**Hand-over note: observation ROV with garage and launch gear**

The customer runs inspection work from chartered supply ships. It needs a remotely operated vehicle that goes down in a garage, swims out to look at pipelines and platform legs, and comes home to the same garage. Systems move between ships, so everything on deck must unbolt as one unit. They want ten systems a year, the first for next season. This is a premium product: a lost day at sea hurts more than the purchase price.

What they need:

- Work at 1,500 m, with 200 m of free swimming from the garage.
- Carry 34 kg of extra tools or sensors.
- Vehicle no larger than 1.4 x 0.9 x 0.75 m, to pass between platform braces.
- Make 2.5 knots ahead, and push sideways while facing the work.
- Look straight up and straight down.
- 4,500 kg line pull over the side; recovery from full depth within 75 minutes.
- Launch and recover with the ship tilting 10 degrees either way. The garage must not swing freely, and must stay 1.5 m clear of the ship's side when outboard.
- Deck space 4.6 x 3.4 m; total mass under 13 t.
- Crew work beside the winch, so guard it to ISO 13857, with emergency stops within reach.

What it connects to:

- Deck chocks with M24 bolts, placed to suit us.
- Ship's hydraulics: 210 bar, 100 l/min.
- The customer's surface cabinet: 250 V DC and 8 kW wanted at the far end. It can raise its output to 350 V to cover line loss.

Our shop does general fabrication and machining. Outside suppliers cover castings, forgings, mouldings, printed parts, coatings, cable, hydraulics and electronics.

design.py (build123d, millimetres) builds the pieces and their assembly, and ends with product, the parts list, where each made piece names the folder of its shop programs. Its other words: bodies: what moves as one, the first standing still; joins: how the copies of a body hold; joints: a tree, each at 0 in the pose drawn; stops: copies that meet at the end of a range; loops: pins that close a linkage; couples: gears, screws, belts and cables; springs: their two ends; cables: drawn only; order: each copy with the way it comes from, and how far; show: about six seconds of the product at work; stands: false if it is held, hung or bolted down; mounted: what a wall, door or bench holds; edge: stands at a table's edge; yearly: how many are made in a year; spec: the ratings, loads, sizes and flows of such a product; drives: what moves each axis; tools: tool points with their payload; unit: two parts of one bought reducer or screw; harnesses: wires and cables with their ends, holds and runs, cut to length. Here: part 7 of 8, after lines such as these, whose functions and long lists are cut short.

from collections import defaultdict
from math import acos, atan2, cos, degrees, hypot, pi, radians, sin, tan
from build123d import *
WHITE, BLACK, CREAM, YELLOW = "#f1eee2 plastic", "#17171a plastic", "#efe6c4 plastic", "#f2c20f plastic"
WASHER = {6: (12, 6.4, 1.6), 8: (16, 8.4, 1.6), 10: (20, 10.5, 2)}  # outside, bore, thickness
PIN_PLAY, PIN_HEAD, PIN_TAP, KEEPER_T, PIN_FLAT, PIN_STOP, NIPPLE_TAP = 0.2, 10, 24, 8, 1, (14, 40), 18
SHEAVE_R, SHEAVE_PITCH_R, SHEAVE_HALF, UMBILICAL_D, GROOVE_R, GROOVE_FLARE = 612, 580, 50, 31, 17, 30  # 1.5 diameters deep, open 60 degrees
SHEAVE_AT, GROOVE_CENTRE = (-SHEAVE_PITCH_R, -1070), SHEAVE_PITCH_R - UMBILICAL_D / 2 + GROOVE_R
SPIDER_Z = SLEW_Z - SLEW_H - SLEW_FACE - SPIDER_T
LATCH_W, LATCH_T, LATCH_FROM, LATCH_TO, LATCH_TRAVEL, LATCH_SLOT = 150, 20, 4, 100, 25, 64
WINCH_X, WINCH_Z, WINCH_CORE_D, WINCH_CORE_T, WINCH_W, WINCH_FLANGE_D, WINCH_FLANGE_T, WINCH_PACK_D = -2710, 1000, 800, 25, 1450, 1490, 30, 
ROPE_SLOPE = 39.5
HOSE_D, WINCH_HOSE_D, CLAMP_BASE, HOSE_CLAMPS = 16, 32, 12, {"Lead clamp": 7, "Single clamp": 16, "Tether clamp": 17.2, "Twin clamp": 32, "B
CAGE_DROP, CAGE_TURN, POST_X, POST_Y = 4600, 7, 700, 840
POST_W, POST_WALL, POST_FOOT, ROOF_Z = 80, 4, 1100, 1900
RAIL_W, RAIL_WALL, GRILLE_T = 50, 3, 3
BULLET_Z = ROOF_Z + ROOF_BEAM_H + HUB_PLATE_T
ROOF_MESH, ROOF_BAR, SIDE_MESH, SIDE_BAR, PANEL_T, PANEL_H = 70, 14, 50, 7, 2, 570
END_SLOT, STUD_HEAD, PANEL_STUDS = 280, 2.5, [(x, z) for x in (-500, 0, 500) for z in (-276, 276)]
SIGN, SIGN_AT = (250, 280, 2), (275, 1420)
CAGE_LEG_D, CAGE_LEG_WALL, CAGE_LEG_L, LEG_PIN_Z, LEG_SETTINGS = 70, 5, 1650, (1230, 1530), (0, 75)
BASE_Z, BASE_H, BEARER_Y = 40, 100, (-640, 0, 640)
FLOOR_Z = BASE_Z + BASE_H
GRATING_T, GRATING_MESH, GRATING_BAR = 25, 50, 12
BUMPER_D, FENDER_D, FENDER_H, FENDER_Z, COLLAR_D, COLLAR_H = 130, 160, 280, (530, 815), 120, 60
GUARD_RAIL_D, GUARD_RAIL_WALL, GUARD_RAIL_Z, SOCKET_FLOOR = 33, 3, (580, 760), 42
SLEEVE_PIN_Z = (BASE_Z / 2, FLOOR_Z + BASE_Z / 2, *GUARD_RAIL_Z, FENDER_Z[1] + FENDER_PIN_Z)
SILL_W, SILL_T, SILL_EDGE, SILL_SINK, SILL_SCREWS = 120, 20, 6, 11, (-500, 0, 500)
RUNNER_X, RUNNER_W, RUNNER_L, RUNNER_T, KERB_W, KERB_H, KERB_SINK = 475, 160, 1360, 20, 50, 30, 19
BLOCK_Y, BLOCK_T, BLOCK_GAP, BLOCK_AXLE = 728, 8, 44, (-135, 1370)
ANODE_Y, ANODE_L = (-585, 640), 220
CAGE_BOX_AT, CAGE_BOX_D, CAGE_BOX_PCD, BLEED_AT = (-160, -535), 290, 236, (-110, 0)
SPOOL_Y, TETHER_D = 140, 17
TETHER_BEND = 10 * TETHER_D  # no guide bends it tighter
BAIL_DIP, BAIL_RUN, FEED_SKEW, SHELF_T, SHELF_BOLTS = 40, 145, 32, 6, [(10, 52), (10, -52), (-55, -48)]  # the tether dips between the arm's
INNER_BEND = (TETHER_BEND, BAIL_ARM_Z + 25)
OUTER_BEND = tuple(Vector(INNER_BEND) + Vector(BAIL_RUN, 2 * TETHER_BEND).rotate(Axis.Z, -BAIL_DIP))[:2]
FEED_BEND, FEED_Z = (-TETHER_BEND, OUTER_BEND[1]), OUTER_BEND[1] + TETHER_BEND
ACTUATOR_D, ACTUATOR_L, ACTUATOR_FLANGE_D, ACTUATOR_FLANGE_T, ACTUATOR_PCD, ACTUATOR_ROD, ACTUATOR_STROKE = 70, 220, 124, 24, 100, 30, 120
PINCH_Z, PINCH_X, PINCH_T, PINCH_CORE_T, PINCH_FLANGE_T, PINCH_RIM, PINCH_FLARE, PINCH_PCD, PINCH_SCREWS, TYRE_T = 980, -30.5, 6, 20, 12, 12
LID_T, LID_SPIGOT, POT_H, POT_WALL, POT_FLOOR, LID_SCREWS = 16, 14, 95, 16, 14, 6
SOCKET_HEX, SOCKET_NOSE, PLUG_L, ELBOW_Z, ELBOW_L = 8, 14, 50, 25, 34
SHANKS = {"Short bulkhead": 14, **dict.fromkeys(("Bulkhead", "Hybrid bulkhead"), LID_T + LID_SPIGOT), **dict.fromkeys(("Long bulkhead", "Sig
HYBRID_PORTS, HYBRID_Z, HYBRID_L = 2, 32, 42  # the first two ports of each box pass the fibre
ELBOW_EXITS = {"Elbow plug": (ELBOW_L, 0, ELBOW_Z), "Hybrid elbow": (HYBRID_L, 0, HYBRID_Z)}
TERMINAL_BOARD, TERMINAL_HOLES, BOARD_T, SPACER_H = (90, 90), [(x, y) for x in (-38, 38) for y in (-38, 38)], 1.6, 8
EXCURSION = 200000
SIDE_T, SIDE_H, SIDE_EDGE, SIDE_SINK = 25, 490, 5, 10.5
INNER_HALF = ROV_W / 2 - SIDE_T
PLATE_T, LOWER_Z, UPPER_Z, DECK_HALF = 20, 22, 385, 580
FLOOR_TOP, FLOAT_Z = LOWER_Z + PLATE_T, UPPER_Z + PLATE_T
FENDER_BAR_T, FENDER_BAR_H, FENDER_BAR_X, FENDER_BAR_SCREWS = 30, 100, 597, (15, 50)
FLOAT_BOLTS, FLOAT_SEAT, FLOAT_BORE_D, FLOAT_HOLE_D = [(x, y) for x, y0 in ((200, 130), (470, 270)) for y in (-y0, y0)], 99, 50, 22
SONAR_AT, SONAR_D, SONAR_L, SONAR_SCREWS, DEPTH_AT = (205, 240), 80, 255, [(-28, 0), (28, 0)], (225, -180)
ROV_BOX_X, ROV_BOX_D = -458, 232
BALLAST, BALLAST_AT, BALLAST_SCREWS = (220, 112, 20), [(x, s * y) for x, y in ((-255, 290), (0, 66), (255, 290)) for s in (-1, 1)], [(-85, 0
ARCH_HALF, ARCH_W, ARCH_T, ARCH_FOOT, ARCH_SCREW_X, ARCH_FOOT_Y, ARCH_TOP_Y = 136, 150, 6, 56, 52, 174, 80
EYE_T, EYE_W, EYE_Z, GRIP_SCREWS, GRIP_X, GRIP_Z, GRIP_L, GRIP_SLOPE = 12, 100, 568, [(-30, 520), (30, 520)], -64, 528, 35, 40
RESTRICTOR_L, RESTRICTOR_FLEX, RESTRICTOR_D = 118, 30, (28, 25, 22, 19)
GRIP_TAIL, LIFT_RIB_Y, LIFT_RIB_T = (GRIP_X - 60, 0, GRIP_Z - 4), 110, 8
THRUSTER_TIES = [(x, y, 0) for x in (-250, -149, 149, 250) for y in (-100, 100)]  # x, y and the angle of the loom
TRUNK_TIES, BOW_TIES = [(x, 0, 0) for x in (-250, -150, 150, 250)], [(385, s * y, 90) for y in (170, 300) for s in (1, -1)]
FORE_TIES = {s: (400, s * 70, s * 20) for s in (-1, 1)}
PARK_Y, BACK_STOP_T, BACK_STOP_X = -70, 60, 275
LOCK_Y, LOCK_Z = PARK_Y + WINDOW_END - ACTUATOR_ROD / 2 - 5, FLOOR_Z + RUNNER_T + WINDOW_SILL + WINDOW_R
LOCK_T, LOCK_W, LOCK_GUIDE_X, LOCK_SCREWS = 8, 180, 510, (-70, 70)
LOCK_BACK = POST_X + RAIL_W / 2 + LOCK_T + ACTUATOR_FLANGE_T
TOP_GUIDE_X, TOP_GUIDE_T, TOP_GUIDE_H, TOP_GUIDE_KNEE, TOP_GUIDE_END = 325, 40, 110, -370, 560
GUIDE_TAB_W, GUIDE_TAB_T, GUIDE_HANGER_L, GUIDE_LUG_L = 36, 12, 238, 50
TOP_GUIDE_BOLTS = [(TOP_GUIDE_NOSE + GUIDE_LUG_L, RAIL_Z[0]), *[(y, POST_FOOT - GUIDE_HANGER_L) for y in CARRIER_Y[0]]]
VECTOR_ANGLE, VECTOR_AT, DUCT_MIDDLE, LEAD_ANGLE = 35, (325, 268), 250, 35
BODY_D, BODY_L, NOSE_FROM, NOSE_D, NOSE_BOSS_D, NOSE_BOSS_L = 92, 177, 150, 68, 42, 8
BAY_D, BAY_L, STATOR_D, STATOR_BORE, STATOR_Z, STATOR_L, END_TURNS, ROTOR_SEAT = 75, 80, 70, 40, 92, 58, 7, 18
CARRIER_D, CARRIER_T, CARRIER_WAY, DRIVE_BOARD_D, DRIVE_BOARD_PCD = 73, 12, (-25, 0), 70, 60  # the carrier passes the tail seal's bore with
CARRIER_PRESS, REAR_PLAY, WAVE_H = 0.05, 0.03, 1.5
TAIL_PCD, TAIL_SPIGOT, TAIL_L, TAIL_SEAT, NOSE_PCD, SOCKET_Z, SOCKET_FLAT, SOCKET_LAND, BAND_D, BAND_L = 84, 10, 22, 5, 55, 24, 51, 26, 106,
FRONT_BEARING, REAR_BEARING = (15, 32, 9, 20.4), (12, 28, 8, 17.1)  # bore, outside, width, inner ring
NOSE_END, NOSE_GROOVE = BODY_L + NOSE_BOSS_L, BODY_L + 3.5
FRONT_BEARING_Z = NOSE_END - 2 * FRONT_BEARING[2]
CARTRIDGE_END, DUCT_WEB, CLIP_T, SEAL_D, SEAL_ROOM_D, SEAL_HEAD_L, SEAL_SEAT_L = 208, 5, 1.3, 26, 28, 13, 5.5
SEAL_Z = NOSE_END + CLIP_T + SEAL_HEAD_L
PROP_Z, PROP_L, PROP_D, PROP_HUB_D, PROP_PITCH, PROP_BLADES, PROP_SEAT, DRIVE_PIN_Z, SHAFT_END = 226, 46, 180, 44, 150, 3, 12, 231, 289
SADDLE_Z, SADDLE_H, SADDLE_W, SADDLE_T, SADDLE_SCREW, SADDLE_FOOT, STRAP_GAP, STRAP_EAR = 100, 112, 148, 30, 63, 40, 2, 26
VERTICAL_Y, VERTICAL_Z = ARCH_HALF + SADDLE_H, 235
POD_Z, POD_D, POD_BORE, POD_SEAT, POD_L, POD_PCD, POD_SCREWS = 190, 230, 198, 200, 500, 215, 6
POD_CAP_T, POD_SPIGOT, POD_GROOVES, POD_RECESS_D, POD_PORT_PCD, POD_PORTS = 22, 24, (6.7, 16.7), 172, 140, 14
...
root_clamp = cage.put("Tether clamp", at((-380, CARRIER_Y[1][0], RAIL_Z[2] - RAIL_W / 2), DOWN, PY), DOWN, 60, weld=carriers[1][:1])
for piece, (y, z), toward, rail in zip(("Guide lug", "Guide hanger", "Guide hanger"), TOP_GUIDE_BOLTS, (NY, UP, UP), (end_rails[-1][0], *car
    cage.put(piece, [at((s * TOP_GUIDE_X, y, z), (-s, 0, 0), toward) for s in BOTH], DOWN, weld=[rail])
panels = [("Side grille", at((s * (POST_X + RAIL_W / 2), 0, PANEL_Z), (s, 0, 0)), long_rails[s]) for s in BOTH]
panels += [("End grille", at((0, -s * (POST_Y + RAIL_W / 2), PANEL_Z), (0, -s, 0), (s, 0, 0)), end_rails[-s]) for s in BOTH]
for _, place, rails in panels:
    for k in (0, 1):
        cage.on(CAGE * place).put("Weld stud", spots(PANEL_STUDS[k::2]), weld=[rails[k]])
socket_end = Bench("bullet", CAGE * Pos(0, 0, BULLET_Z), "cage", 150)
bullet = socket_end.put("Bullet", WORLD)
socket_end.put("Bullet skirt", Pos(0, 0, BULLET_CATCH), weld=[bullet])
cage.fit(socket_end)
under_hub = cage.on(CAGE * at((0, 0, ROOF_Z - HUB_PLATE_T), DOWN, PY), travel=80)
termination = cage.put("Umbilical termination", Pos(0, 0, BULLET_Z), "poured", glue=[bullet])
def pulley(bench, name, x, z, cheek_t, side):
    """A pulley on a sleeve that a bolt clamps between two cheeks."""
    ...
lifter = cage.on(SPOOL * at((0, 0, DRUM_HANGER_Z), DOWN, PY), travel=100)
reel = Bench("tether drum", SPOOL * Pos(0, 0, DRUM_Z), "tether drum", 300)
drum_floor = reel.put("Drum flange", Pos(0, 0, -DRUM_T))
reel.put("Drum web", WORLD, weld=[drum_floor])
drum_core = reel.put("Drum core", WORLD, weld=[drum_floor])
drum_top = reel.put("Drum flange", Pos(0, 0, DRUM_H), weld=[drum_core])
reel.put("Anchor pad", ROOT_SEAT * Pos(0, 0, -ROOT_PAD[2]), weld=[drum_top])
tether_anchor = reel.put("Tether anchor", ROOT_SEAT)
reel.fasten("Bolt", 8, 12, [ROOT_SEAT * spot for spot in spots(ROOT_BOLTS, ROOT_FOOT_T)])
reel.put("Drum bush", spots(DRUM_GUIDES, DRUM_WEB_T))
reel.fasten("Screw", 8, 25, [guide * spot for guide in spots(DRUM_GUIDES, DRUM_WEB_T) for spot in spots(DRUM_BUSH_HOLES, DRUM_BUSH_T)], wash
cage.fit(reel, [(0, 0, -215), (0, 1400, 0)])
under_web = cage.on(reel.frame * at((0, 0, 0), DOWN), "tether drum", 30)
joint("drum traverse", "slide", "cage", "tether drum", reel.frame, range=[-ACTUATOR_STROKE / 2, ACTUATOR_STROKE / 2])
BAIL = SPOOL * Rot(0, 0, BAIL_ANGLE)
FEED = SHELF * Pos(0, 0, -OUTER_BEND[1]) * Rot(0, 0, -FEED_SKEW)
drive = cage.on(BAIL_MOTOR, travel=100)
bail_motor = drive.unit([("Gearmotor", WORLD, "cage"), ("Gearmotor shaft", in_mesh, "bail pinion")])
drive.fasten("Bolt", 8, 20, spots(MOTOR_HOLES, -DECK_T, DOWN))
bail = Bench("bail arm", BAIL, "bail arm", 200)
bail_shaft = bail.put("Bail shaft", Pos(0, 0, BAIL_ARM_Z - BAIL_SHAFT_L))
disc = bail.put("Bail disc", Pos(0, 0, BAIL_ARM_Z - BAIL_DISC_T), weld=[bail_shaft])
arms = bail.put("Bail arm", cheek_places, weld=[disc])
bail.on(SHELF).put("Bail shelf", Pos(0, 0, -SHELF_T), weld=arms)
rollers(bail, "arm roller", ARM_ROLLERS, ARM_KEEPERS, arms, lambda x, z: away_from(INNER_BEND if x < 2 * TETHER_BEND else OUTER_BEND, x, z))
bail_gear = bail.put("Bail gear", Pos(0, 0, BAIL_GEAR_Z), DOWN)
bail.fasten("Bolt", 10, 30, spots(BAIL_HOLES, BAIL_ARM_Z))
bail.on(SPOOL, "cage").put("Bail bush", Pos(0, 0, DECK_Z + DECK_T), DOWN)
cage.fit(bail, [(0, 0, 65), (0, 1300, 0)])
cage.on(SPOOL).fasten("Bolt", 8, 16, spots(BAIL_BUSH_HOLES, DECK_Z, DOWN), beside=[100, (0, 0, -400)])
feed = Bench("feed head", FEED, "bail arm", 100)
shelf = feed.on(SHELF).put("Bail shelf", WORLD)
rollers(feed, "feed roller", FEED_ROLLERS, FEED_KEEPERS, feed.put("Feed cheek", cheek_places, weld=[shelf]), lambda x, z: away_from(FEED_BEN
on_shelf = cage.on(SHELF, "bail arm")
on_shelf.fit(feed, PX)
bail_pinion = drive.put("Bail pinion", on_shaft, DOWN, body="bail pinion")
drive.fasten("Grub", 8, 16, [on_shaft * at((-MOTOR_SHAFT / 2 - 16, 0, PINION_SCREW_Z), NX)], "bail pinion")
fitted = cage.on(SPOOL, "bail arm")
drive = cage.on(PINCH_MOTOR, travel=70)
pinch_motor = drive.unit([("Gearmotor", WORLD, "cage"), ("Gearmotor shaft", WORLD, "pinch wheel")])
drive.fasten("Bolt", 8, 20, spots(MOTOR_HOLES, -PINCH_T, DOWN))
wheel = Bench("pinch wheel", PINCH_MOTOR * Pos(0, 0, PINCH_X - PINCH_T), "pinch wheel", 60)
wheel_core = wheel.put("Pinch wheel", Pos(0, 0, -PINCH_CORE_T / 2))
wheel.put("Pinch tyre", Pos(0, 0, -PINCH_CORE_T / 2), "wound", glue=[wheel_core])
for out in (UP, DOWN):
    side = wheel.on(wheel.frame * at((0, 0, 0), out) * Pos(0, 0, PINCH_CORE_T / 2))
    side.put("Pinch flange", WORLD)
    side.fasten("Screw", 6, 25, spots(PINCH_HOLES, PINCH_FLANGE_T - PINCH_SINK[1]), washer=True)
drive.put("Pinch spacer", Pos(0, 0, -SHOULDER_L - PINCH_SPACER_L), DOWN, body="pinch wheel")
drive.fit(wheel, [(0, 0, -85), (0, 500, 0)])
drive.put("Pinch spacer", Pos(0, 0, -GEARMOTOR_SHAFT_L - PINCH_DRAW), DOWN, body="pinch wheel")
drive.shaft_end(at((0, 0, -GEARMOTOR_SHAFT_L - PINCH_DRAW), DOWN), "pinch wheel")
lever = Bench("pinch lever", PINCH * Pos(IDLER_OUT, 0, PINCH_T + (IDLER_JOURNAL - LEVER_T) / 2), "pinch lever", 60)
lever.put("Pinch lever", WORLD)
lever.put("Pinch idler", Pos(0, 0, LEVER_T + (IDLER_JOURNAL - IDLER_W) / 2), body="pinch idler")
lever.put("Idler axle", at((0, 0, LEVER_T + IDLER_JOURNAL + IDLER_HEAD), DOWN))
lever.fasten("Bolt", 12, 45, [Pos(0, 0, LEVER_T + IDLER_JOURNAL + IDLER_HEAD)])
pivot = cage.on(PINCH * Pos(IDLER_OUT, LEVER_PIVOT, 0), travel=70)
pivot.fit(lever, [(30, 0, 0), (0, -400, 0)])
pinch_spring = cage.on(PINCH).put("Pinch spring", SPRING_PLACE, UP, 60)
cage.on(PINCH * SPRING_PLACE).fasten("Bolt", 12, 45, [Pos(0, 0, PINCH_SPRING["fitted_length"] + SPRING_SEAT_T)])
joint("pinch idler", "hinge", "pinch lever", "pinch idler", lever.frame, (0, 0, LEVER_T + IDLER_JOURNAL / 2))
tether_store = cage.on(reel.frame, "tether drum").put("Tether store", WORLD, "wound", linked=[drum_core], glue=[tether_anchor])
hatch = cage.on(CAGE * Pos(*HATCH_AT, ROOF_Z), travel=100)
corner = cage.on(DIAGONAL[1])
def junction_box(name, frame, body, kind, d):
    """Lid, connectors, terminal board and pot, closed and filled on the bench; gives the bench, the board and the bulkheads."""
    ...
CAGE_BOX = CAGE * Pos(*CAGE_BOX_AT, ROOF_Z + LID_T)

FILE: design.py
box, cage_board, cage_sockets = junction_box("cage junction box", CAGE_BOX, "cage", "Cage box", CAGE_BOX_D)
mouths = [spot * Rot(0, 0, turn) for spot, turn in zip(spots(BOX_PORT_HOLES, -LID_T - SOCKET_HEX, DOWN), (-80, -170, 180, 0))]
cage_plugs = box.put("Hybrid elbow", mouths[:HYBRID_PORTS], DOWN) + box.put("Elbow plug", mouths[HYBRID_PORTS:], DOWN)
box.put("Filler plug", Pos(*BLEED_AT, POT_H))
cage.fit(box)
box_screws = cage.on(CAGE_BOX).fasten("Screw", 6, 16, spots(CAGE_BOX_FEET, -LID_T - GRILLE_T, DOWN), beside=[(0, 0, -100), (0, -500, 0)])

for s in BOTH:
    cage.put("Top guide", at((s * (TOP_GUIDE_X + TOP_GUIDE_T / 2) - TOP_GUIDE_T / 2, 0, 0), PX), DOWN)
    cage.fasten("Bolt", 10, 70, [at((s * (TOP_GUIDE_X - GUIDE_TAB_T), y, z), (-s, 0, 0)) for y, z in TOP_GUIDE_BOLTS])
    cage.fasten("Nut", 10, 0, [at((s * (TOP_GUIDE_X + TOP_GUIDE_T), y, z), (s, 0, 0)) for y, z in TOP_GUIDE_BOLTS], washer=True)

# Garage: base, telescopic legs, fenders and floor
garage = Bench("garage", CAGE, "cage", 300)
sockets, base_sides = {}, []
for sx, sy in CORNERS:
    if (sx, sy) == (1, -1):
        base_ends = dict(zip(BOTH, garage.put("Base end", [at((-END_RAIL_L / 2, s * POST_Y, BASE_Z + BASE_H / 2), PX) for s in BOTH])))
    sockets[sx, sy] = garage.put("Leg socket", Pos(sx * POST_X, sy * POST_Y, BASE_Z))
    if sy < 0:
        base_sides.append(garage.put("Base side", at((sx * POST_X, -LONG_RAIL_L / 2, BASE_Z + BASE_H / 2), PY)))
        garage.put("Anode", [at((sx * (POST_X + RAIL_W / 2), y, BASE_Z + BASE_H / 2), (sx, 0, 0)) for y in ANODE_Y], weld=base_sides[-1:])
    join("weld", [sockets[sx, sy]], base_sides[-1:])
bearers = garage.put("Floor bearer", [at((-CROSS_RAIL_L / 2, y, FLOOR_Z - GRATING_T - RAIL_W / 2), PX) for y in BEARER_Y], weld=base_sides)
for y, bearer in zip(BEARER_Y, bearers):
    garage.put("Kerb stay", [Pos(s * RUNNER_X, y, FLOOR_Z - GRATING_T - RAIL_W) for s in BOTH], weld=[bearer])
garage.put("Kerb stay", spots(BACK_STOP_HOLES, FLOOR_Z - GRATING_T - RAIL_W), weld=bearers[2:])
LOCK_HOLES = [(POST_X, LOCK_Y + y) for y in LOCK_SCREWS]
garage.put("Sill stay", spots(LOCK_HOLES, BASE_Z), weld=base_sides[1:])
for s, rail in base_ends.items():
    garage.put("Sill stay", [Pos(x, s * POST_Y, BASE_Z) for x in SILL_SCREWS], weld=[rail])
cage_legs = {}
for sx, sy in CORNERS:
    join("weld", [sockets[sx, sy]], [base_ends[sy]])
    cage_legs[sx, sy] = garage.put("Cage leg", Pos(sx * POST_X, sy * POST_Y, 0), weld=[sockets[sx, sy]])
for sx, sy in CORNERS:
    garage.put("Leg bumper", Pos(sx * POST_X, sy * POST_Y, 0), DOWN)
    garage.put("Leg bumper", Pos(sx * POST_X, sy * POST_Y, FLOOR_Z), UP, CAGE_LEG_L)

garage.put("Floor grating", Pos(0, 0, FLOOR_Z - GRATING_T))
for piece, z in (("Runner", FLOOR_Z), ("Kerb", FLOOR_Z + RUNNER_T)):
    garage.put(piece, [Pos(s * RUNNER_X, 0, z) * Rot(0, 0, -90 * s) for s in BOTH])
garage.put("Back stop", Pos(0, 0, FLOOR_Z + RUNNER_T))
RUNNER_HOLES = [(s * RUNNER_X, y) for s in BOTH for y in BEARER_Y] + BACK_STOP_HOLES
garage.fasten("Screw", 8, 120, spots(RUNNER_HOLES, FLOOR_Z + RUNNER_T + KERB_H - KERB_SINK))
garage.fasten("Nut", 8, 0, spots(RUNNER_HOLES, FLOOR_Z - GRATING_T - RAIL_W, DOWN))
garage.put("Sill", [Pos(0, s * POST_Y, FLOOR_Z) for s in BOTH])
SILL_HOLES = [(x, s * POST_Y) for s in BOTH for x in SILL_SCREWS]
garage.fasten("Screw", 10, 120, spots(SILL_HOLES, FLOOR_Z + SILL_T - SILL_SINK))
garage.put("Lock bracket", at((0, LOCK_Y, 0), NY))
garage.fasten("Screw", 10, 130, spots(LOCK_HOLES, FLOOR_Z + LOCK_T))
garage.fasten("Nut", 10, 0, spots(SILL_HOLES + LOCK_HOLES, BASE_Z, DOWN))
lock = garage.on(CAGE * at((LOCK_BACK, LOCK_Y, LOCK_Z), NX, PY), travel=450)
lock_actuator = lock.unit([("Lock actuator", WORLD, "cage"), ("Lock bolt", WORLD, "lock bolt")], DOWN)
lock.fasten("Bolt", 8, 35, spots(ACTUATOR_HOLES, 0, DOWN))
joint("lock", "slide", "cage", "lock bolt", lock.frame, axis=DOWN, range=[0, ACTUATOR_STROKE])
leg_clip = lambda z: garage.put("Leg clip", at((POST_X, POST_Y, z), UP, NX), UP, CAGE_LEG_L, clamp=[cage_legs[1, 1]])
leg_clips = [leg_clip(420)]
for sx, name in zip(BOTH, ("inboard", "outboard")):
    fence = Bench(f"{name} fence", CAGE * Pos(sx * POST_X, 0, 0), "cage", 100)
    fence.put("Fender", Pos(0, -POST_Y, FENDER_Z[0]))
    fence.put("Guard rail", [at((0, SOCKET_FLOOR - POST_Y, z), PY) for z in GUARD_RAIL_Z], PY)
    fence.put("Rail collar", [Pos(0, POST_Y, z - COLLAR_H / 2) for z in GUARD_RAIL_Z], PY)
    garage.fit(fence, UP, CAGE_LEG_L)
    garage.put("Fender", Pos(sx * POST_X, -POST_Y, FENDER_Z[1]), UP, CAGE_LEG_L)
leg_clips.insert(0, leg_clip(930))
for (sx, sy), leg in cage_legs.items():
    heights = [*SLEEVE_PIN_Z[:3], SLEEVE_PIN_Z[3 + (sy < 0)]]
    garage.put("Sleeve pin", [at((sx * POST_X, sy * POST_Y, z), PX) for z in heights], (sx, 0, 0), press=[leg])
cage.fit(garage, DOWN, 900)
for sx, sy in CORNERS:
    for z, out, aside in zip(LEG_PIN_Z, ((0, sy, 0), (sx, 0, 0)), ((-sx * 63, 0, 0), (0, -sy * 63, 0))):
        pinned = at((sx * POST_X, sy * POST_Y, z), out)
        under_head = pinned * Pos(0, 0, -POST_W / 2 - LEG_SPACER_L)
        way_in = [tuple(-(LEG_PIN_L + 20) * v for v in out), aside]
        cage.put("Leg spacer", under_head, way_in)
        leg_pin = cage.put("Leg pin", under_head * at((0, 0, 0), DOWN), way_in)
        for kind, lift in (("Washer", 0), ("Nut", WASHER[10][2])):
            cage.fasten(kind, 10, 0, [under_head * Pos(0, 0, LEG_PIN_L + lift)], beside=[aside, tuple(300 * v for v in out)])
for piece, place, _ in panels:
    panel = cage.on(CAGE * place)
    grille = panel.put(piece, Pos(0, 0, STUD_HEAD))
    panel.fasten("Nut", 6, 0, spots(PANEL_STUDS, STUD_HEAD + PANEL_T), washer=True)
for sy, name in zip(BOTH, ("near", "far")):
    pulley(cage.on(BLOCKS[sy]), f"{name} guide pulley", *BLOCK_AXLE, BLOCK_T, NX)
cage.put("Sign plate", at((SIGN_AT[0], -POST_Y - RAIL_W / 2 - STUD_HEAD - PANEL_T, SIGN_AT[1]), NY), NY, glue=[grille])

# Vehicle: it is parked on the runners, between back stop and lock, with its bow to the opening
ROV = CAGE * Pos(0, PARK_Y, FLOOR_Z + RUNNER_T) * Rot(0, 0, -90)
joint("flight", "turn-slide", "cage", "vehicle", ROV, axis=PX, about=UP, range={"slide": [0, EXCURSION], "turn": [-180, 180]}, after={"lock": ACTUATOR_STROKE, "flight.slide": 2000}, loose=True)
rov = Bench("vehicle", ROV, "vehicle", 400)
THRUSTERS = {}


def thruster(name, place):
    turns = f"{name} propeller"
    unit = Bench(f"{name} thruster", ROV * place, "vehicle", 130)
    housing = unit.put("Thruster housing", WORLD)
    stator = unit.put("Stator", Pos(0, 0, STATOR_Z), DOWN, 170, press=[housing])
    spindle = Bench(f"{name} rotor", unit.frame, turns, 100)
    shaft = spindle.put("Propeller shaft", WORLD)
    rotor = spindle.put("Rotor", Pos(0, 0, STATOR_Z), DOWN, glue=[shaft])
    unit.fit(spindle, DOWN, 300)
    for z in (FRONT_BEARING_Z, FRONT_BEARING_Z + FRONT_BEARING[2]):
        unit.unit([("Front bearing outer", Pos(0, 0, z), "vehicle"), ("Front bearing inner", Pos(0, 0, z), turns)])
    unit.put("Shaft clip", Pos(0, 0, NOSE_END), NX, 40, turns, snap=[shaft])
    _, inner = unit.unit([(f"Rear bearing {ring}", Pos(0, 0, BAY_L - REAR_BEARING[2]), body) for ring, body in (("outer", "vehicle"), ("inner", turns))], DOWN)
    join("press", [inner], [shaft])
    carrier = Bench(f"{name} carrier", unit.frame, "vehicle", 30)
    join("press", [carrier.put("Bearing carrier", Pos(0, 0, BAY_L - CARRIER_T))], [housing])
    carrier.put("Wave washer", Pos(0, 0, BAY_L - REAR_BEARING[2] - WAVE_H))
    unit.fit(carrier, DOWN)
    rear = unit.on(unit.frame * at((0, 0, BAY_L - CARRIER_T), DOWN))
    rear.put("Spacer", spots(DRIVE_BOARD_HOLES))
    board = rear.put("Drive board", Pos(0, 0, SPACER_H))
    rear.fasten("Screw", 3, 6, spots(DRIVE_BOARD_HOLES, SPACER_H + BOARD_T))
    bulkhead = unit.put("Short bulkhead", at((SOCKET_FLAT, 0, SOCKET_Z), PX), PX)
    tail = Bench(f"{name} tail", unit.frame, "vehicle", 40)
    tail.oring(BAY_D - 6, 3, TAIL_SPIGOT / 2, tail.put("Tail cap", WORLD))
    unit.fit(tail, DOWN)
    unit.fasten("Screw", 4, 16, spots(TAIL_HOLES, -TAIL_SEAT, DOWN))
    unit.oring(NOSE_BOSS_D - 4, 2, NOSE_GROOVE, housing)
    unit.put("Shaft seal", Pos(0, 0, SEAL_Z - SEAL_HEAD_L), body=turns, press=[shaft])
    nose = Bench(f"{name} seal", unit.frame, "vehicle", 40)
    cartridge = nose.put("Seal cartridge", WORLD)
    nose.put("Seal seat", Pos(0, 0, SEAL_Z), DOWN, press=[cartridge])
    unit.fit(nose)
    unit.put("Duct", WORLD)
    unit.fasten("Screw", 4, 45, spots(NOSE_HOLES, CARTRIDGE_END + DUCT_WEB))
    unit.put("Drive pin", at((-14, 0, DRIVE_PIN_Z), PX), PX, 25, turns, press=[shaft])
    unit.put("Propeller", Pos(0, 0, PROP_Z), body=turns)
    unit.fasten("Nut", 10, 0, [Pos(0, 0, PROP_END)], turns, washer=True)
    unit.put("Small compensator", at((0, 0, -TAIL_L), DOWN), DOWN)
    unit.put("Button anode", at((-SOCKET_FLAT, 0, SOCKET_Z), NX), NX)
    joint(turns, "hinge", "vehicle", turns, unit.frame, (0, 0, FRONT_BEARING_Z))
    THRUSTERS[name] = dict(frame=unit.frame, housing=housing, motor=[stator, rotor], board=board, bulkhead=bulkhead)
    return unit


def strap_down(bench, seat, kind, screw, saddle, held):
    """Closes a split clamp; seat is the saddle's place."""
    clamp = bench.on(ROV * seat, travel=150)
    clamp.put(f"{kind} strap", WORLD, PY, clamp=[held])
    clamp.fasten("Screw", 8, 45, [at((s * screw, STRAP_EAR, SADDLE_T / 2), PY) for s in BOTH])
    join("clamp", [saddle], [held])


SIDES, ENDS = {1: "port", -1: "starboard"}, {1: "fore", -1: "aft"}
lower_deck = rov.put("Lower deck", Pos(0, 0, LOWER_Z))
rov.put("Barrel nut", spots(BARREL_HOLES, LOWER_Z))
rov.put("Trim weight", spots(BALLAST_AT, LOWER_Z - BALLAST[2]), DOWN)
rov.fasten("Bolt", 8, 35, spots(BALLAST_HOLES, FLOOR_TOP), washer=True)
pod_seats = [at((s * CRADLE_X - SADDLE_T / 2, 0, POD_Z), PX) for s in BOTH]
pod_saddles = rov.put("Pod saddle", pod_seats)
rov.fasten("Bolt", 8, 40, spots(CRADLE_HOLES, LOWER_Z, DOWN), washer=True)
lift = Bench("lift frame", ROV, "vehicle", 200)
arches = lift.put("Lift arch", [at((0, 0, 0), (s, 0, 0)) for s in BOTH])
lift_eye = lift.put("Lift eye", upright(EYE_T, 0, 0, 0), weld=arches)
for s, arch in zip(BOTH, arches):
    lift.put("Lift rib", at((-s * LIFT_RIB_T / 2, 0, UPPER_Z), (s, 0, 0)), weld=[arch, lift_eye])
vertical_seats, vertical_saddles = [Pos(0, s * VERTICAL_Y, VERTICAL_Z + SADDLE_Z - SADDLE_T / 2) * Rot(0, 0, 90 - 90 * s) for s in BOTH], []
for s, seat in zip(BOTH, vertical_seats):
    vertical_saddles.append(lift.put("Thruster saddle", seat, (0, s, 0)))
    lift.fasten("Bolt", 8, 25, [at((e * SADDLE_FOOT, s * (ARCH_HALF - ARCH_T), VERTICAL_Z + SADDLE_Z), (0, -s, 0)) for e in BOTH])

POD = ROV * at((-POD_L / 2, 0, POD_Z), PX)
pod = Bench("pod", POD, "vehicle", 100)
connector_cap = pod.put("Connector cap", WORLD)
POD_SHELLS = {**dict.fromkeys(range(POD_PORTS), ("Long bulkhead", "Plug")), **dict.fromkeys(range(1, 6), ("Signal bulkhead", "Signal plug")), INLET: ("Main bulkhead", "Main plug")}
pod_sockets = [pod.put(POD_SHELLS[k][0], spot, DOWN) for k, spot in enumerate(spots(POD_PORT_HOLES, -POD_CAP_T, DOWN))]
tray = pod.put("Card tray", WORLD)
pod.fasten("Screw", 5, 12, spots(TRAY_SCREWS, POD_FLOOR + TRAY_T), beside=[(0, 0, 20), (0, 150, 0)])
pod.put("Tray disc", Pos(0, 0, POD_FLOOR + TRAY_L))
pod.fasten("Screw", 5, 16, spots(TRAY_SCREWS, POD_FLOOR + TRAY_L - TRAY_T, DOWN), beside=[(0, 150, 0)])
pod_boards = []
for piece, place in (("Control board", CONTROL_PLACE), ("Fuse board", FUSE_PLACE)):
    card = pod.on(POD * place)
    card.put("Spacer", spots(POD_BOARD_HOLES))
    card.put("Board rest", spots(POD_BOARD_RESTS), glue=[tray])
    pod_boards.append(card.put(piece, Pos(0, 0, SPACER_H)))
    card.fasten("Screw", 3, 6, spots(POD_BOARD_HOLES, SPACER_H + BOARD_T))
multiplexer = pod.on(POD * MUX_PLACE).put("Video multiplexer", WORLD)
mux_screws = pod.on(POD * MUX_PLACE).fasten("Screw", 3, 6, spots(MUX_SCREWS, 3))
for z in POD_GROOVES:
    pod.oring(POD_SEAT - 8, 4, z, connector_cap)
pod_tube = pod.put("Pod tube", WORLD, UP, POD_L)
cap = Bench("blank cap", POD * at((0, 0, POD_L), DOWN), "vehicle", 60)
blank_cap = cap.put("Blank cap", WORLD)
for z in POD_GROOVES:
    cap.oring(POD_SEAT - 8, 4, z, blank_cap)
pod.fit(cap)
pod.fasten("Screw", 6, 35, spots(POD_HOLES, -POD_CAP_T, DOWN))
pod.fasten("Screw", 6, 35, spots(POD_HOLES, POD_L + POD_CAP_T))
pod.put("Filler plug", Pos(0, 0, POD_L + POD_CAP_T))
pod.put("Button anode", spots(POD_ANODES, POD_L + POD_CAP_T))
rov.fit(pod)
for seat, seated in zip(pod_seats, pod_saddles):
    strap_down(rov, seat, "Pod", CRADLE_SCREW, seated, pod_tube)
rov.fit(lift)
rov.fasten("Bolt", 10, 40, spots(ARCH_FOOT_HOLES, LOWER_Z, DOWN), washer=True)
rov.fasten("Nut", 10, 0, spots(ARCH_FOOT_HOLES, FLOOR_TOP + ARCH_T), beside=[300])
pod_plugs = [rov.on(POD, travel=30).put(POD_SHELLS[k][1], spot, DOWN) for k, spot in enumerate(spots(POD_PORT_HOLES, -POD_CAP_T - SOCKET_HEX, DOWN))]

top = Bench("upper deck", ROV, "vehicle", 300)
upper_deck = top.put("Upper deck", Pos(0, 0, UPPER_Z))
top.put("Barrel nut", spots(BARREL_HOLES, UPPER_Z))
seats = [vectored(sx, sy) * Pos(0, 0, SADDLE_Z - SADDLE_T / 2) * Rot(0, 0, -90) for sx, sy in CORNERS]
saddles = top.put("Thruster saddle", seats, DOWN)
top.fasten("Screw", 8, 30, spots(SADDLE_HOLES, FLOAT_Z - SIDE_SINK), washer=True)
for (sx, sy), seat, seated in zip(CORNERS, seats, saddles):
    name = f"{SIDES[sy]} {ENDS[sx]}"
    top.fit(thruster(name, vectored(sx, sy) * Rot(0, 0, 180)), DOWN)
    strap_down(top, seat, "Thruster", SADDLE_SCREW, seated, THRUSTERS[name]["housing"])
    THRUSTERS[name]["lead"] = way(ROV, (-sx * cos(radians(LEAD_ANGLE)), -sy * sin(radians(LEAD_ANGLE)), 0))
for s, seat, seated in zip(BOTH, vertical_seats, vertical_saddles):
    name = f"{SIDES[s]} vertical"
    rov.fit(thruster(name, Pos(0, s * VERTICAL_Y, VERTICAL_Z) * Rot(0, 0, 180)), (0, s, 0))
    strap_down(rov, seat, "Thruster", SADDLE_SCREW, seated, THRUSTERS[name]["housing"])
    THRUSTERS[name]["lead"] = way(ROV, DOWN)
for name, unit in THRUSTERS.items():
    mouth = place_of(unit["bulkhead"])
    unit["plug"] = (rov if "vertical" in name else top).on(at(point(mouth, (0, 0, SOCKET_HEX)), way(mouth), unit["lead"])).put("Elbow plug", WORLD, UP, 16)

TILT = ROV * Pos(*TILT_AT)
tilt = Bench("tilt unit", TILT, "tilt platform", 120)
across = lambda s, y: at((0, s * y, 0), (0, s, 0), (-s, 0, 0))
yoke = tilt.put("Tilt yoke", at((0, 0, 0), PX))
for s, piece in zip(BOTH, ("Drive trunnion", "Cable trunnion")):
    stub = tilt.put(piece, across(s, YOKE_HALF), (0, s, 0), weld=[yoke])
camera_gland = tilt.put("Camera gland", across(1, HANGER_Y + HANGER_T - GLAND_L - 2), PY, press=[stub])
for s in BOTH:
    tilt.put("Tilt hanger", across(s, HANGER_Y) * Rot(0, 0, 180), (0, s, 0), body="vehicle")
TILT_DRIVE = TILT * across(-1, HANGER_Y + HANGER_T + TILT_CAP_T) * Rot(0, 0, 180)
drive = Bench("tilt drive", TILT_DRIVE, "vehicle", 150)
tilt_cap = drive.put("Tilt cap", WORLD)
drive.put("Tilt seal", Pos(0, 0, 1 - TILT_CAP_T), DOWN, press=[tilt_cap])
drive.oring(TILT_BORE - 6, 3, TILT_SPIGOT / 2, tilt_cap)
tilt_motor = drive.unit([("Tilt motor", Pos(0, 0, TILT_SPIGOT), "vehicle"), ("Tilt motor shaft", Pos(0, 0, TILT_SPIGOT) * Rot(0, 0, 180), "tilt platform")])
drive.fasten("Screw", 3, 10, spots(TILT_MOTOR_HOLES, TILT_SPIGOT + 4))
tilt_housing = drive.put("Tilt housing", WORLD)
drive.put("Small compensator", at(TILT_PORT, NY), NY)
drive.put("Button anode", Pos(*TILT_ANODE, TILT_L))
tilt_socket = drive.put("Short bulkhead", Pos(0, 0, TILT_L))
tilt_plug = drive.put("Elbow plug", Pos(0, 0, TILT_L + SOCKET_HEX))
tilt.fit(drive, NY)
tilt.on(TILT_DRIVE, "vehicle").fasten("Screw", 5, 45, spots(TILT_HOLES, -TILT_CAP_T - HANGER_T, DOWN))
tilt.fasten("Grub", 6, 12, [across(-1, YOKE_HALF) * at((TILT_FLAT + 12, 0, TILT_SCREW_Z), PX)])
camera_clamp = tilt.put("Camera clamp", at((-CLAMP_T / 2, 0, 0), PX))
cameras = [tilt.unit([(piece, at((0, s * CAMERA_Y, 0), PX)) for piece in ("Camera", "Camera port")], PX)[0] for s in BOTH]
join("clamp", [camera_clamp], cameras)
tilt.fasten("Screw", 6, 80, spots([(0, y) for y in YOKE_SCREWS], -YOKE_DROP - YOKE_T, DOWN))
joint("tilt", "hinge", "vehicle", "tilt platform", TILT, axis=PY, range=TILT_RANGE)
rov.fit(tilt)
rov.fasten("Bolt", 8, 40, spots(HANGER_HOLES, LOWER_Z, DOWN), washer=True)
depth_gauge = top.put("Depth gauge", at((*DEPTH_AT, UPPER_Z), DOWN, NX), DOWN)
top.fasten("Screw", 8, 25, spots([DEPTH_AT], FLOAT_Z - SIDE_SINK), washer=True)
sonar = top.put("Sonar", Pos(*SONAR_AT, FLOAT_Z))
top.fasten("Screw", 6, 30, spots(SONAR_HOLES, UPPER_Z, DOWN), washer=True)
ROV_BOX = ROV * at((ROV_BOX_X, 0, FLOAT_Z + POT_H), DOWN)
box, rov_board, rov_sockets = junction_box("vehicle junction box", ROV_BOX, "vehicle", "Vehicle box", ROV_BOX_D)
mouths = spots(BOX_PORT_HOLES, -LID_T - SOCKET_HEX, DOWN)
rov_plugs = box.put("Hybrid elbow", [mouths[0], mouths[1] * Rot(0, 0, -20)], DOWN)
box.put("Dummy plug", mouths[HYBRID_PORTS:], DOWN)  # outlets for a tool skid
top.fit(box)
top.fasten("Screw", 6, 35, spots(POT_HOLES, UPPER_Z, DOWN), washer=True)
rov.fit(top)
rov.fasten("Screw", 10, 30, spots(ARCH_TOP_HOLES, FLOAT_Z - SIDE_SINK))
deck_nuts = rov.fasten("Nut", 10, 0, spots(ARCH_TOP_HOLES, UPPER_Z - ARCH_T, DOWN), beside=[(750, 0, 0)])
rov.put("Float", [Pos(0, 0, FLOAT_Z) * Rot(0, 0, turn) for turn in (0, 180)])
GRIP = Rot(0, 0, 90)
tether_grip, restrictor = rov.unit([("Tether grip", GRIP), ("Bend restrictor", GRIP * GRIP_AXIS * Pos(0, 0, GRIP_L))])
rov.fasten("Bolt", 10, 16, [GRIP * at((-EYE_T / 2 - 6, y, z), NX) for y, z in GRIP_SCREWS], beside=[(0, 0, 200)])
rov.put("Small keeper", spots(FLOAT_HOLES, FLOAT_Z + FLOAT_SEAT))
rov.fasten("Screw", 10, 140, spots(FLOAT_HOLES, FLOAT_Z + FLOAT_SEAT + KEEPER_T))
for s in BOTH:
    rov.fasten("Nut", 10, 0, spots([(x, y) for x, y in FLOAT_HOLES if s * y > 0], UPPER_Z, DOWN), beside=[(-10, 0, 0), (0, s * 320, 0)])
lamps, side_plates = {}, {}
for s in BOTH:
    side = rov.on(ROV * across(s, INNER_HALF), travel=100)
    sunk = lambda holes: spots([(-s * x, z) for x, z in holes], SIDE_T - SIDE_SINK)
    side_plates[s] = side.put("Side plate", WORLD)
    side.fasten("Screw", 8, 55, sunk(SIDE_SCREWS), washer=True)
    if s < 0:
        rov.put("Fender bar", [at((e * (FENDER_BAR_X - FENDER_BAR_T / 2), 0, UPPER_Z), (e, 0, 0)) for e in BOTH])
    side.fasten("Screw", 8, 40, sunk(BAR_SCREWS), washer=True)
    lamps[s] = [rov.unit([(piece, at((LAMP_X, s * INNER_HALF, z), (0, -s, 0))) for piece in ("Lamp", "Lamp glass")], PX)[0] for z in LAMP_Z]
    lamp_screws = side.fasten("Screw", 8, 30, sunk(LAMP_SCREWS[:2]), washer=True)
cage.fit(rov, NY, 1700)
cage.steps[-1]["aside"] = {lock_actuator[1]: way(CAGE, (ACTUATOR_STROKE, 0, 0))}

# The cage is hauled up into the snubber while the latch is held open
ship.fit(cage, DOWN, 600)

ORDER[-1]["aside"] = {copy: way(SNUBBER * turn, (LATCH_TRAVEL, 0, 0)) for name, turn in JAWS.items() for copy in BODIES[name]}



def along(body, frame, p, direction):
    return [body, point(frame, p), way(frame, direction)]


def over(body, frame, centre, radius, angle, sense):
    """Where a cable lies on a wheel that stands in the xz plane; sense 1 runs anticlockwise."""
    (x, z), (dx, dz) = polar(radius, angle), polar(sense, angle + 90)
    return along(body, frame, (centre[0] + x, 0, centre[1] + z), (dx, 0, dz))


CABLES = [
    {"d": UMBILICAL_D, "finish": "#e6dcc0 paint", "through": [
        over("skid", WINCH, (0, 0), (WINCH_PACK_D + UMBILICAL_D) / 2, ROPE_SLOPE - 90, 1),
        *[over("head", HEAD, SHEAVE_AT, SHEAVE_PITCH_R, (ROPE_SLOPE + 90) * k / 4, -1) for k in (4, 3, 2, 1, 0)],
        along("snubber", HEAD, (0, 0, SPIDER_Z), DOWN),
        along("cage", CAGE, (0, 0, BULLET_Z + BULLET_TIP), DOWN)]},
    {"d": TETHER_D, "finish": YELLOW, "through": [
        along("bail arm", FEED, (-330, 0, FEED_Z), PX),
        *[over("bail arm", FEED, FEED_BEND, TETHER_BEND, angle, -1) for angle in (90, 45)],
        *[over("bail arm", BAIL, OUTER_BEND, TETHER_BEND, angle, -1) for angle in spread(0, -90 - BAIL_DIP, 4)],
        *[over("bail arm", BAIL, INNER_BEND, TETHER_BEND, angle, 1) for angle in spread(90 - BAIL_DIP, 180, 4)],
        *[over("cage", SPOOL * Rot(0, 0, 90), (-TETHER_BEND, PINCH_Z), TETHER_BEND, angle, -1) for angle in (0, GRIP_SLOPE + RESTRICTOR_FLEX - 90)],
        along("vehicle", place_of(restrictor) * along_restrictor(1), (0, 0, 0), DOWN)]},
]


# ---- Wiring and hydraulic hoses
# Supply: 250 V DC, 32 A, unearthed, from the surface cabinet, whose fuse, contactor, insulation monitor and stop button cut it. The cabinet adds
#   its current times the line's 3.4 ohm, up to 350 V in all, for what umbilical (25 mm2) and tether (6 mm2) lose; the drives ramp their current over
#   half a second, so that it follows. Every load bears the full 350 V, and a clamp on the fuse board takes what lies above 400 V.
#   The supply runs with an earth core and a fibre through slip ring, umbilical, cage box, tether and vehicle box to the pod; all six
#   connector pairs on that way are sealed hybrids, and the fibre is spliced through in each box.
# Commands: the vehicle's go by the fibre to the multiplexer, and on by the 24 V side's bus to control board, sonar and depth gauge. The control board
#   works the thrusters' bus through an isolator; that bus stays on the vehicle. The cage's four drives have a bus of their own, isolated at every
#   port, on a screened 0.75 mm2 pair in the umbilical (72 ohm, 9600 baud). The tether has no signal copper.
# Earth: each 250 V cable has its own core, on a contact that is bonded to the connector's shell, which is screwed into a thread that was masked
#   for anodising. The armour earths the cage, the tether's anchor the lift frame, and the earth boss the skid. Each housing has a zinc anode.
# Cage box: a 4 A fuse for the pinch motor, and one for the bail motor with the drum's and the lock's actuators; all have their own drivers and sensors.
# Fuse board: 6.3 A for each thruster, whose drive board feeds the stator (4 A, 5.6 A peak) and reads its Hall sensors; 4 A for the control board.
# Control board: two 250 V dimmers with a 1 A fuse for each lamp, behind an isolated gate driver; 24 V, 2.5 A, isolated from the 250 V, for cameras,
#   sonar, depth gauge, multiplexer and the tilt motor (DRV8871, 1 A), whose potentiometer it reads; 3.3 V for itself.
# Deck: 24 V, 4 A and the CAN bus come from the operator's console to the deck controller, whose safety relay feeds both valve blocks. The console's stop
#   button and the two on the fence drop that relay. The controller reads the encoders of drum and screw; through the head's sensor box the sheave's
#   counter and load pin; and through the snubber's the dock switch and both jaw switches.
# Docking: the winch creeps from 3 m under the head, which covers the 1 m that the luff adds to the rope's way, and stops at the dock switch, which also
#   zeroes the length, or at 36 kN. It slacks off only when both jaws report shut, and then keeps 3 kN on the load pin while the frame luffs.
#   The latch's valve is live only while the dock switch is made and the load pin shows 25 kN, and until the bullet has left.
# Oil, 210 bar, from the ship's power pack: the skid's valve block works winch, level wind (a 10 l/min spool), both rams from one section, and the head's
#   block; that one works the dampers, rotator and both latch jaws. When the pressure goes, springs close winch brake and latch, and valves hold the rams.

HARNESSES = []
FREE_LENGTHS = {
    "phases": [75],
    "sensors": [70],
    "thruster tails": [65],
    "tilt tails": [135],
    "box tails 1": [120],
    "box tails 2": [120],
    "box tails 3": [120],
    "box tails 4": [120],
    "box fibre": [175],
    "pod port lamps": [120],
    "pod port camera": [125],
    "pod starboard camera": [125],
    "pod sonar": [125],
    "pod depth": [125],
    "pod tilt": [125],
    "pod starboard lamps": [120],
    "pod starboard vertical": [140],
    "pod starboard aft": [130],
    "pod starboard fore": [130],
    "pod port fore": [130],
    "pod port aft": [130],
    "pod port vertical": [140],
    "pod inlet": [90],
    "pod link": [165],
    "pod video": [85],
    "pod fibre": [435],
    "aft lead": [335],
    "thruster loom": [225, 105, 310, 105, 430, 103, 250, 295],
    "instrument loom": [340, 310, 280, 255, 280, 310, 340, 103, 315, 104, 320, 195, 495, 495, 295, 270, 235, 135, 280, 365, 155, 135, 280, 365],
    "pod supply": [585],
    "tether tail": [235],
    "umbilical tail": [480],
    "tether root": [800, 380],
    "umbilical root": [590],
    "pinch lead": [500, 330, 390, 445, 435],
    "bail lead": [730, 330, 390, 445, 710, 785, 350, 201, 250, 465, 525, 220, 535, 440],
    "head feed": [690, 725, 520, 780, 725, 1620, 1301, 1301, 1301, 1301, 915, 1201, 790, 785, 680],
    "near damper hoses": [705, 660, 121, 940, 1345],
    "far damper hoses": [780, 740, 1071, 940, 1345],
    "swing hoses": [485, 530, 101, 1055, 1185],
    "head bundle": [235, 220, 275, 275, 880, 501, 475, 485, 1240, 525, 260],
    "winch hoses": [1140, 1100, 151, 1440, 1470],
    "traverse hoses": [1085, 1045, 151, 1225, 1245],
    "near ram hoses": [440, 450, 101, 1145, 1430],
    "far ram hoses": [550, 555, 101, 1145, 1430],
    "luff hose 1": [505],
    "luff hose 2": [630],
    "latch link": [420, 420],
    "drum encoder lead": [430, 440, 570],
    "valve bus": [370, 675],
    "screw encoder lead": [540, 350],
    "counter lead": [685, 280],
    "load pin lead": [515, 465],
    "snubber bus": [465, 885, 350],
    "dock switch lead": [300],
    "jaw switch lead 1": [265, 260],
    "jaw switch lead 2": [265, 135],
    "near stop lead": [510, 630, 540, 395],
    "far stop lead": [510, 630, 540, 810, 620, 620, 440],
}
POWER, BUS = ("+250V", "GND"), ("BUS_A", "BUS_B")
EARTHED = (*POWER, *BUS, "PE")
COLOURS = ("red", "black", "white", "green", "blue", "yellow")


def end(copy, by, frame, p, out, **more):
    return {"on": copy, "by": by, "at": point(frame, p), "out": way(frame, out), **more}


def plugged(bulkhead, plug):
    elbow = ELBOW_EXITS.get(plug.rpartition("-")[0])
    return end(bulkhead, "mould", place_of(plug), elbow or (0, 0, PLUG_L), PX if elbow else UP, drawn=plug)


def tails(bulkhead, by="lead", pitch=1.6, y=0):
    shank = SHANKS[bulkhead.rpartition("-")[0]]
    return end(bulkhead, by, place_of(bulkhead), (0, y, -shank), DOWN, row=way(place_of(bulkhead), PX), pitch=pitch)


def tie(copy, frame, p, direction):
    return {"tie": copy, "at": point(frame, p), "along": way(frame, direction)}


def clamped(copy):
    bore = HOSE_CLAMPS[copy.rpartition("-")[0]]
    return {"by": copy, "at": point(place_of(copy), (0, 0, CLAMP_BASE + bore / 2)), "along": way(place_of(copy), PX)}


def wires(nets, size, amps, a="a", b="b"):
    """The first wires carry the current; those beyond the amps are signals."""
    return [[net, f"{a}.{k + 1}", f"{b}.{k + 1}", f"{size if k < len(amps) else 'AWG24 PTFE'} {COLOURS[k]}", (*amps, *[0.05] * 5)[k]] for k, net in enumerate(nets)]


def cable(kind, nets, amps, a="a", b="b", **more):
    return {"kind": kind, "from": a, "to": b, "cores": [[net, str(k + 1), str(k + 1), "green-yellow" if net == "PE" else COLOURS[k], (*amps, *[0.05] * 5)[k]] for k, net in enumerate(nets)], **more}


def harness(name, after, frame, ends, runs, holds=None, cut=None, **conductors):
    """runs: names of ends and holds, with points in frame between them. cut: whose free lengths it has."""
    lengths, laid = iter(FREE_LENGTHS.get(cut or name, [0] * 40)), []
    for run in runs:
        first, *rest = run["via"] if isinstance(run, dict) else run
        via = [first]
        for item in rest:
            via += [next(lengths)] if isinstance(via[-1], str) else []
            via.append(item if isinstance(item, str) else list(point(frame, item)))
        laid.append({**run, "via": via} if isinstance(run, dict) else via)
    HARNESSES.append({"name": name, **({"after": after} if after else {}), "ends": ends, "holds": holds or {}, "runs": laid, **conductors})


def lead(name, after, frame, a, b, points=(), cut=None, **conductors):
    harness(name, after, frame, {"a": a, "b": b}, [["a", *points, "b"]], cut=cut, **conductors)


def on_board(board, ref, **more):
    return {"board": board, "ref": ref, **more}


THIN, THICK, HEAVY = "AWG20 PTFE 600 V", "AWG10 PTFE 600 V", "AWG8 PTFE 600 V"
FIBRE = [{"kind": "fibre", "d": 0.9, "from": "a", "to": "b"}]

# Inside the thrusters and the tilt drive
for name, unit in THRUSTERS.items():
    frame, board, x = unit["frame"], unit["board"], CARRIER_WAY[0] - 1
    winding = lambda y, pitch: end(unit["motor"][0], "lead", frame, (x, y, STATOR_Z - 5), DOWN, row=way(frame, PX), pitch=pitch)
    lead(f"{name} phases", board, frame, winding(-3, 1.6), on_board(board, "J2"), [(x, -3, 58), (x, -4, 38), (-21, -12, 33)], "phases", wires=wires("UVW", THIN, [4] * 3))
    lead(f"{name} sensors", board, frame, winding(3, 1.2), on_board(board, "J3"), [(x, 3, 58), (x, 3, 44), (-22, 10, 40)], "sensors", wires=wires(("+5V", "GND", "HALL_U", "HALL_V", "HALL_W"), THIN, []))
    lead(f"{name} tails", unit["bulkhead"], frame, tails(unit["bulkhead"]), on_board(board, "J1"), [(15, -5, 20), (-4, -17, 22)], "thruster tails", wires=wires(POWER + BUS, THIN, [4, 4]))
TILT_NETS = ("TILT_A", "TILT_B", "+3V3", "TILT_ANGLE", "0V")
lead("tilt tails", tilt_housing, TILT_DRIVE, end(tilt_motor[0], "lead", TILT_DRIVE, (0, 0, TILT_SPIGOT + TILT_MOTOR_L), UP, row=way(TILT_DRIVE, PX), pitch=1.2), tails(tilt_socket, "solder"),
     [(*polar(17, 90 * k), 95 + 4 * k) for k in range(4)], wires=wires(TILT_NETS, "AWG24 PTFE", [0.7, 0.7]))

# Inside the junction boxes
for name, frame, board, mouths, tether_port, loads in (("cage box", CAGE_BOX, cage_board, cage_sockets, 1, (32, 27, 2.4, 3)), ("vehicle box", ROV_BOX, rov_board, rov_sockets, 0, (27, 27, 2.4, 2.4))):
    for k, (mouth, amps) in enumerate(zip(mouths, loads)):
        lead(f"{name} tails {k + 1}", board, frame * Rot(0, 0, 90 * k), tails(mouth, pitch=3.4), on_board(board, f"J{k + 1}"), [(76, 0, 48), (90, 14, 44), (74, 18, 30)], f"box tails {k + 1}",
             wires=wires((("+250V", "+250V", "BRANCH1", "BRANCH2")[k], "GND", *BUS * (k != tether_port)), HEAVY if amps > 28 else THICK if k < 2 else THIN, [amps, amps]))
    lead(f"{name} fibre", board, frame, tails(mouths[0], y=7), tails(mouths[1], "weld", y=7), [(35, 35, 72)], "box fibre", cables=FIBRE)

# Inside the pod. Its upper ports, from port to starboard: nets and amps
SIGNAL_CABLE, POWER_CABLE = "4x0.25 screened robot cable", "5x0.75 cable"
SERVICES = {
    "port lamps": (("LAMP1", "LAMP2", "DIMMED1", "DIMMED1"), [0.6] * 4), "port camera": (("OUT24", "0V", "VIDEO1", "0V"), [0.2] * 2), "starboard camera": (("OUT24", "0V", "VIDEO2", "0V"), [0.2] * 2),
    "sonar": (("OUT24", "0V", "AUX_A", "AUX_B"), [0.4] * 2), "depth": (("OUT24", "0V", "AUX_A", "AUX_B"), [0.1] * 2), "tilt": (TILT_NETS, [0.7] * 2), "starboard lamps": (("LAMP3", "LAMP4", "DIMMED2", "DIMMED2"), [0.6] * 4)}
OUTLETS = {"starboard vertical": 7, "starboard aft": 8, "starboard fore": 9, "port fore": 11, "port aft": 12, "port vertical": 13}
(control_board, fuse_board), loaded = pod_boards, mux_screws[0]
for k, (name, (nets, amps)) in enumerate(SERVICES.items()):
    x, y = POD_PORT_HOLES[k]
    lead(f"pod {name}", loaded, POD, tails(pod_sockets[k]), on_board(control_board, f"J{k + 2}", keyed="numbered sleeve"), [(x, y, 43), (54 - 18 * k, 48, 100)], wires=wires(nets, "AWG24 PTFE" if "camera" in name else "AWG22 PTFE 600 V", amps))
for k, (name, port) in enumerate(OUTLETS.items()):
    x, y = POD_PORT_HOLES[port]
    lead(f"pod {name}", loaded, POD, tails(pod_sockets[port]), on_board(fuse_board, f"J{k + 2}", keyed="numbered sleeve"), [(x, y, 43), (0.87 * x, -52, 112)], wires=wires((f"FUSED{k + 1}", "GND", *BUS), THIN, [4, 4]))
lead("pod inlet", loaded, POD, tails(pod_sockets[INLET], pitch=3.4), on_board(fuse_board, "J1"), [(0, -30, 60)], wires=wires(POWER + BUS, THICK, [27, 27]))
lead("pod link", loaded, POD, on_board(fuse_board, "J8", keyed="numbered sleeve"), on_board(control_board, "J1", keyed="numbered sleeve"), [(-68, -48, 285), (-88, -15, 282), (-88, 15, 277), (-68, 48, 273)], wires=wires(("FUSED7>+250V", "GND", *BUS), THIN, [2.7, 2.7]))
mux = POD * MUX_PLACE
lead("pod video", loaded, POD, on_board(control_board, "J9"), end(multiplexer, "JST XH 6", mux, (20, MUX[1] / 2, 14), PY, row=way(mux, PX)), [(20, 36, 300)], wires=wires(("OUT24", "0V", "VIDEO1", "VIDEO2", "AUX_A", "AUX_B"), "AWG24 PTFE", [0.2, 0.2]))
lead("pod fibre", loaded, POD, tails(pod_sockets[INLET], y=-7), end(multiplexer, "LC", mux, (-20, MUX[1] / 2, 18), PY, row=way(mux, PX)), [(-10, -55, 70), (-62, -62, 130), (-89, 0, 175), (-55, 52, 235), (-22, 26, 295)], cables=FIBRE)

# On the vehicle
pod_end = lambda k: plugged(pod_sockets[k], pod_plugs[k])
thruster_end = lambda name: plugged(THRUSTERS[name]["bulkhead"], THRUSTERS[name]["plug"])
for s, side in SIDES.items():
    fore, aft, vertical = (f"{side} {kind}" for kind in ("fore", "aft", "vertical"))
    lead(f"{aft} lead", deck_nuts[-1], ROV, pod_end(OUTLETS[aft]), thruster_end(aft), [(-385, s * 68, 200), (-385, s * 72, 315)], cut="aft lead", cables=[cable(POWER_CABLE, EARTHED, [4, 4])])
    harness(f"{side} loom", deck_nuts[-1], ROV, {"a": pod_end(OUTLETS[fore]), "b": thruster_end(fore), "c": pod_end(OUTLETS[vertical]), "d": thruster_end(vertical)},
            [["a", (-372, s * 40, 95), (-320, s * 80, 55), "t0", "t1", "t2", "t3", (325, s * 90, 110), (335, s * 60, 320), "t4", "b"], ["c", (-368, s * 100, 165), (-330, s * 118, 90), "t0"], ["t1", (-105, s * 125, 58), (-88, s * 225, 120), "d"]],
            {**{f"t{k}": tie(lower_deck, ROV, (x, y, FLOOR_TOP + (6.1 if x < 0 else 3.8)), PX) for k, (x, y, _) in enumerate(spot for spot in THRUSTER_TIES if s * spot[1] > 0)},
             "t4": tie(upper_deck, ROV, (*FORE_TIES[s][:2], UPPER_Z - 3.8), (*polar(1, FORE_TIES[s][2]), 0))},
            "thruster loom", cables=[cable(POWER_CABLE, EARTHED, [4, 4], *pair) for pair in ("ab", "cd")])
ends = {name: pod_end(k) for k, name in enumerate(SERVICES)}
ends.update({"sonar end": end(sonar, "M12 4", place_of(sonar), (0, 0, 0), DOWN), "depth end": end(depth_gauge, "mould", place_of(depth_gauge), (0, 30, 25), PY), "tilt end": plugged(tilt_socket, tilt_plug)})
runs = [[name, (-385 - 0.3 * abs(x), 0.7 * x, POD_Z + 95 + y / 2), (-320, 0.1 * x, 365), "t0"] for name, (x, y) in zip(SERVICES, POD_PORT_HOLES)]
runs += [{"via": ["t0", "t1", (0, 0, 364), "t2", "t3"], "cover": "spiral"}, ["t2", (200, 50, 355), (205, 190, 310), "sonar end"], ["t2", (210, -45, 362), "depth end"],
         {"via": ["t3", (350, 15, 310), (370, 40, 130), (382, 100, 60), "t4"], "cover": "ties"}, {"via": ["t3", (350, -15, 310), (370, -40, 130), (382, -100, 60), "t5"], "cover": "ties"},
         ["t4", (420, 255, 92), (500, 240, 125), "gland"], ["t5", (400, -320, 107), "tilt end"]]
cables = [cable(SIGNAL_CABLE.replace("4", str(len(nets)), 1), nets, amps, name, f"{name} end") for name, (nets, amps) in SERVICES.items() if "lamps" not in name]
for s, camera, (branch, last) in zip(BOTH, cameras, (("t5", "t7"), ("t4", "t6"))):
    ends[f"{SIDES[s]} camera end"] = end(camera, "M8 4", place_of(camera), (0, 0, -CAMERA_L / 2), DOWN, exit=way(place_of(camera), (*polar(1, 12 * s), 0)), fitted_in_place=True, keyed="numbered sleeve")
    runs += [["gland", *([(480, 96, 135)] if s > 0 else [(485, 102, 117), (440, 45, 109)]), f"{SIDES[s]} camera end"], [branch, last]]
    for k, lamp in enumerate(lamps[s]):
        ends[lamp] = end(lamp, "mould", place_of(lamp), (-62, 0, LAMP_STEM), NX)
        runs.append([last, (400, s * 360, 87), (455 - 10 * k, s * 365, 177), (455, s * 345, LAMP_Z[k] - 25), lamp])
        cables.append({"kind": "3x0.75 silicone cable", "from": f"{SIDES[s]} lamps", "to": lamp, "cores": [[SERVICES[f"{SIDES[s]} lamps"][0][k + 2 * n], str(k + 2 * n + 1), str(n + 1), COLOURS[n], 0.6] for n in (0, 1)] + [["PE", "5", "3", "green-yellow", 0.05]]})
holds = {f"t{k}": tie(upper_deck, ROV, (x, y, UPPER_Z - drop), PX) for k, ((x, y, _), drop) in enumerate(zip(TRUNK_TIES, (11.2, 11.2, 11.2, 10.2)))}
holds.update({f"t{k}": tie(lower_deck, ROV, (x, y, FLOOR_TOP + rise), PY) for k, ((x, y, _), rise) in enumerate(zip(BOW_TIES, (7.3, 7.3, 5.3, 5.3)), len(TRUNK_TIES))})
harness("instrument loom", lamp_screws[0], ROV, ends, runs, {**holds, "gland": {"by": camera_gland, "at": point(place_of(camera_gland), (0, 0, GLAND_L / 2)), "along": way(ROV, PY)}}, cables=cables)


def main_cable(nets, mm2, amps, d):
    """Two power cores, an earth core and any bus pair; the fibre lies in the fillers"""
    made_up = cable(f"{len(nets)}x{mm2} hybrid flex cable", nets, [amps, amps], d=d)
    for core in made_up["cores"][2:]:
        core[3] += " 2.5 mm2" if core[0] == "PE" else " 0.75 mm2"
    return [made_up]
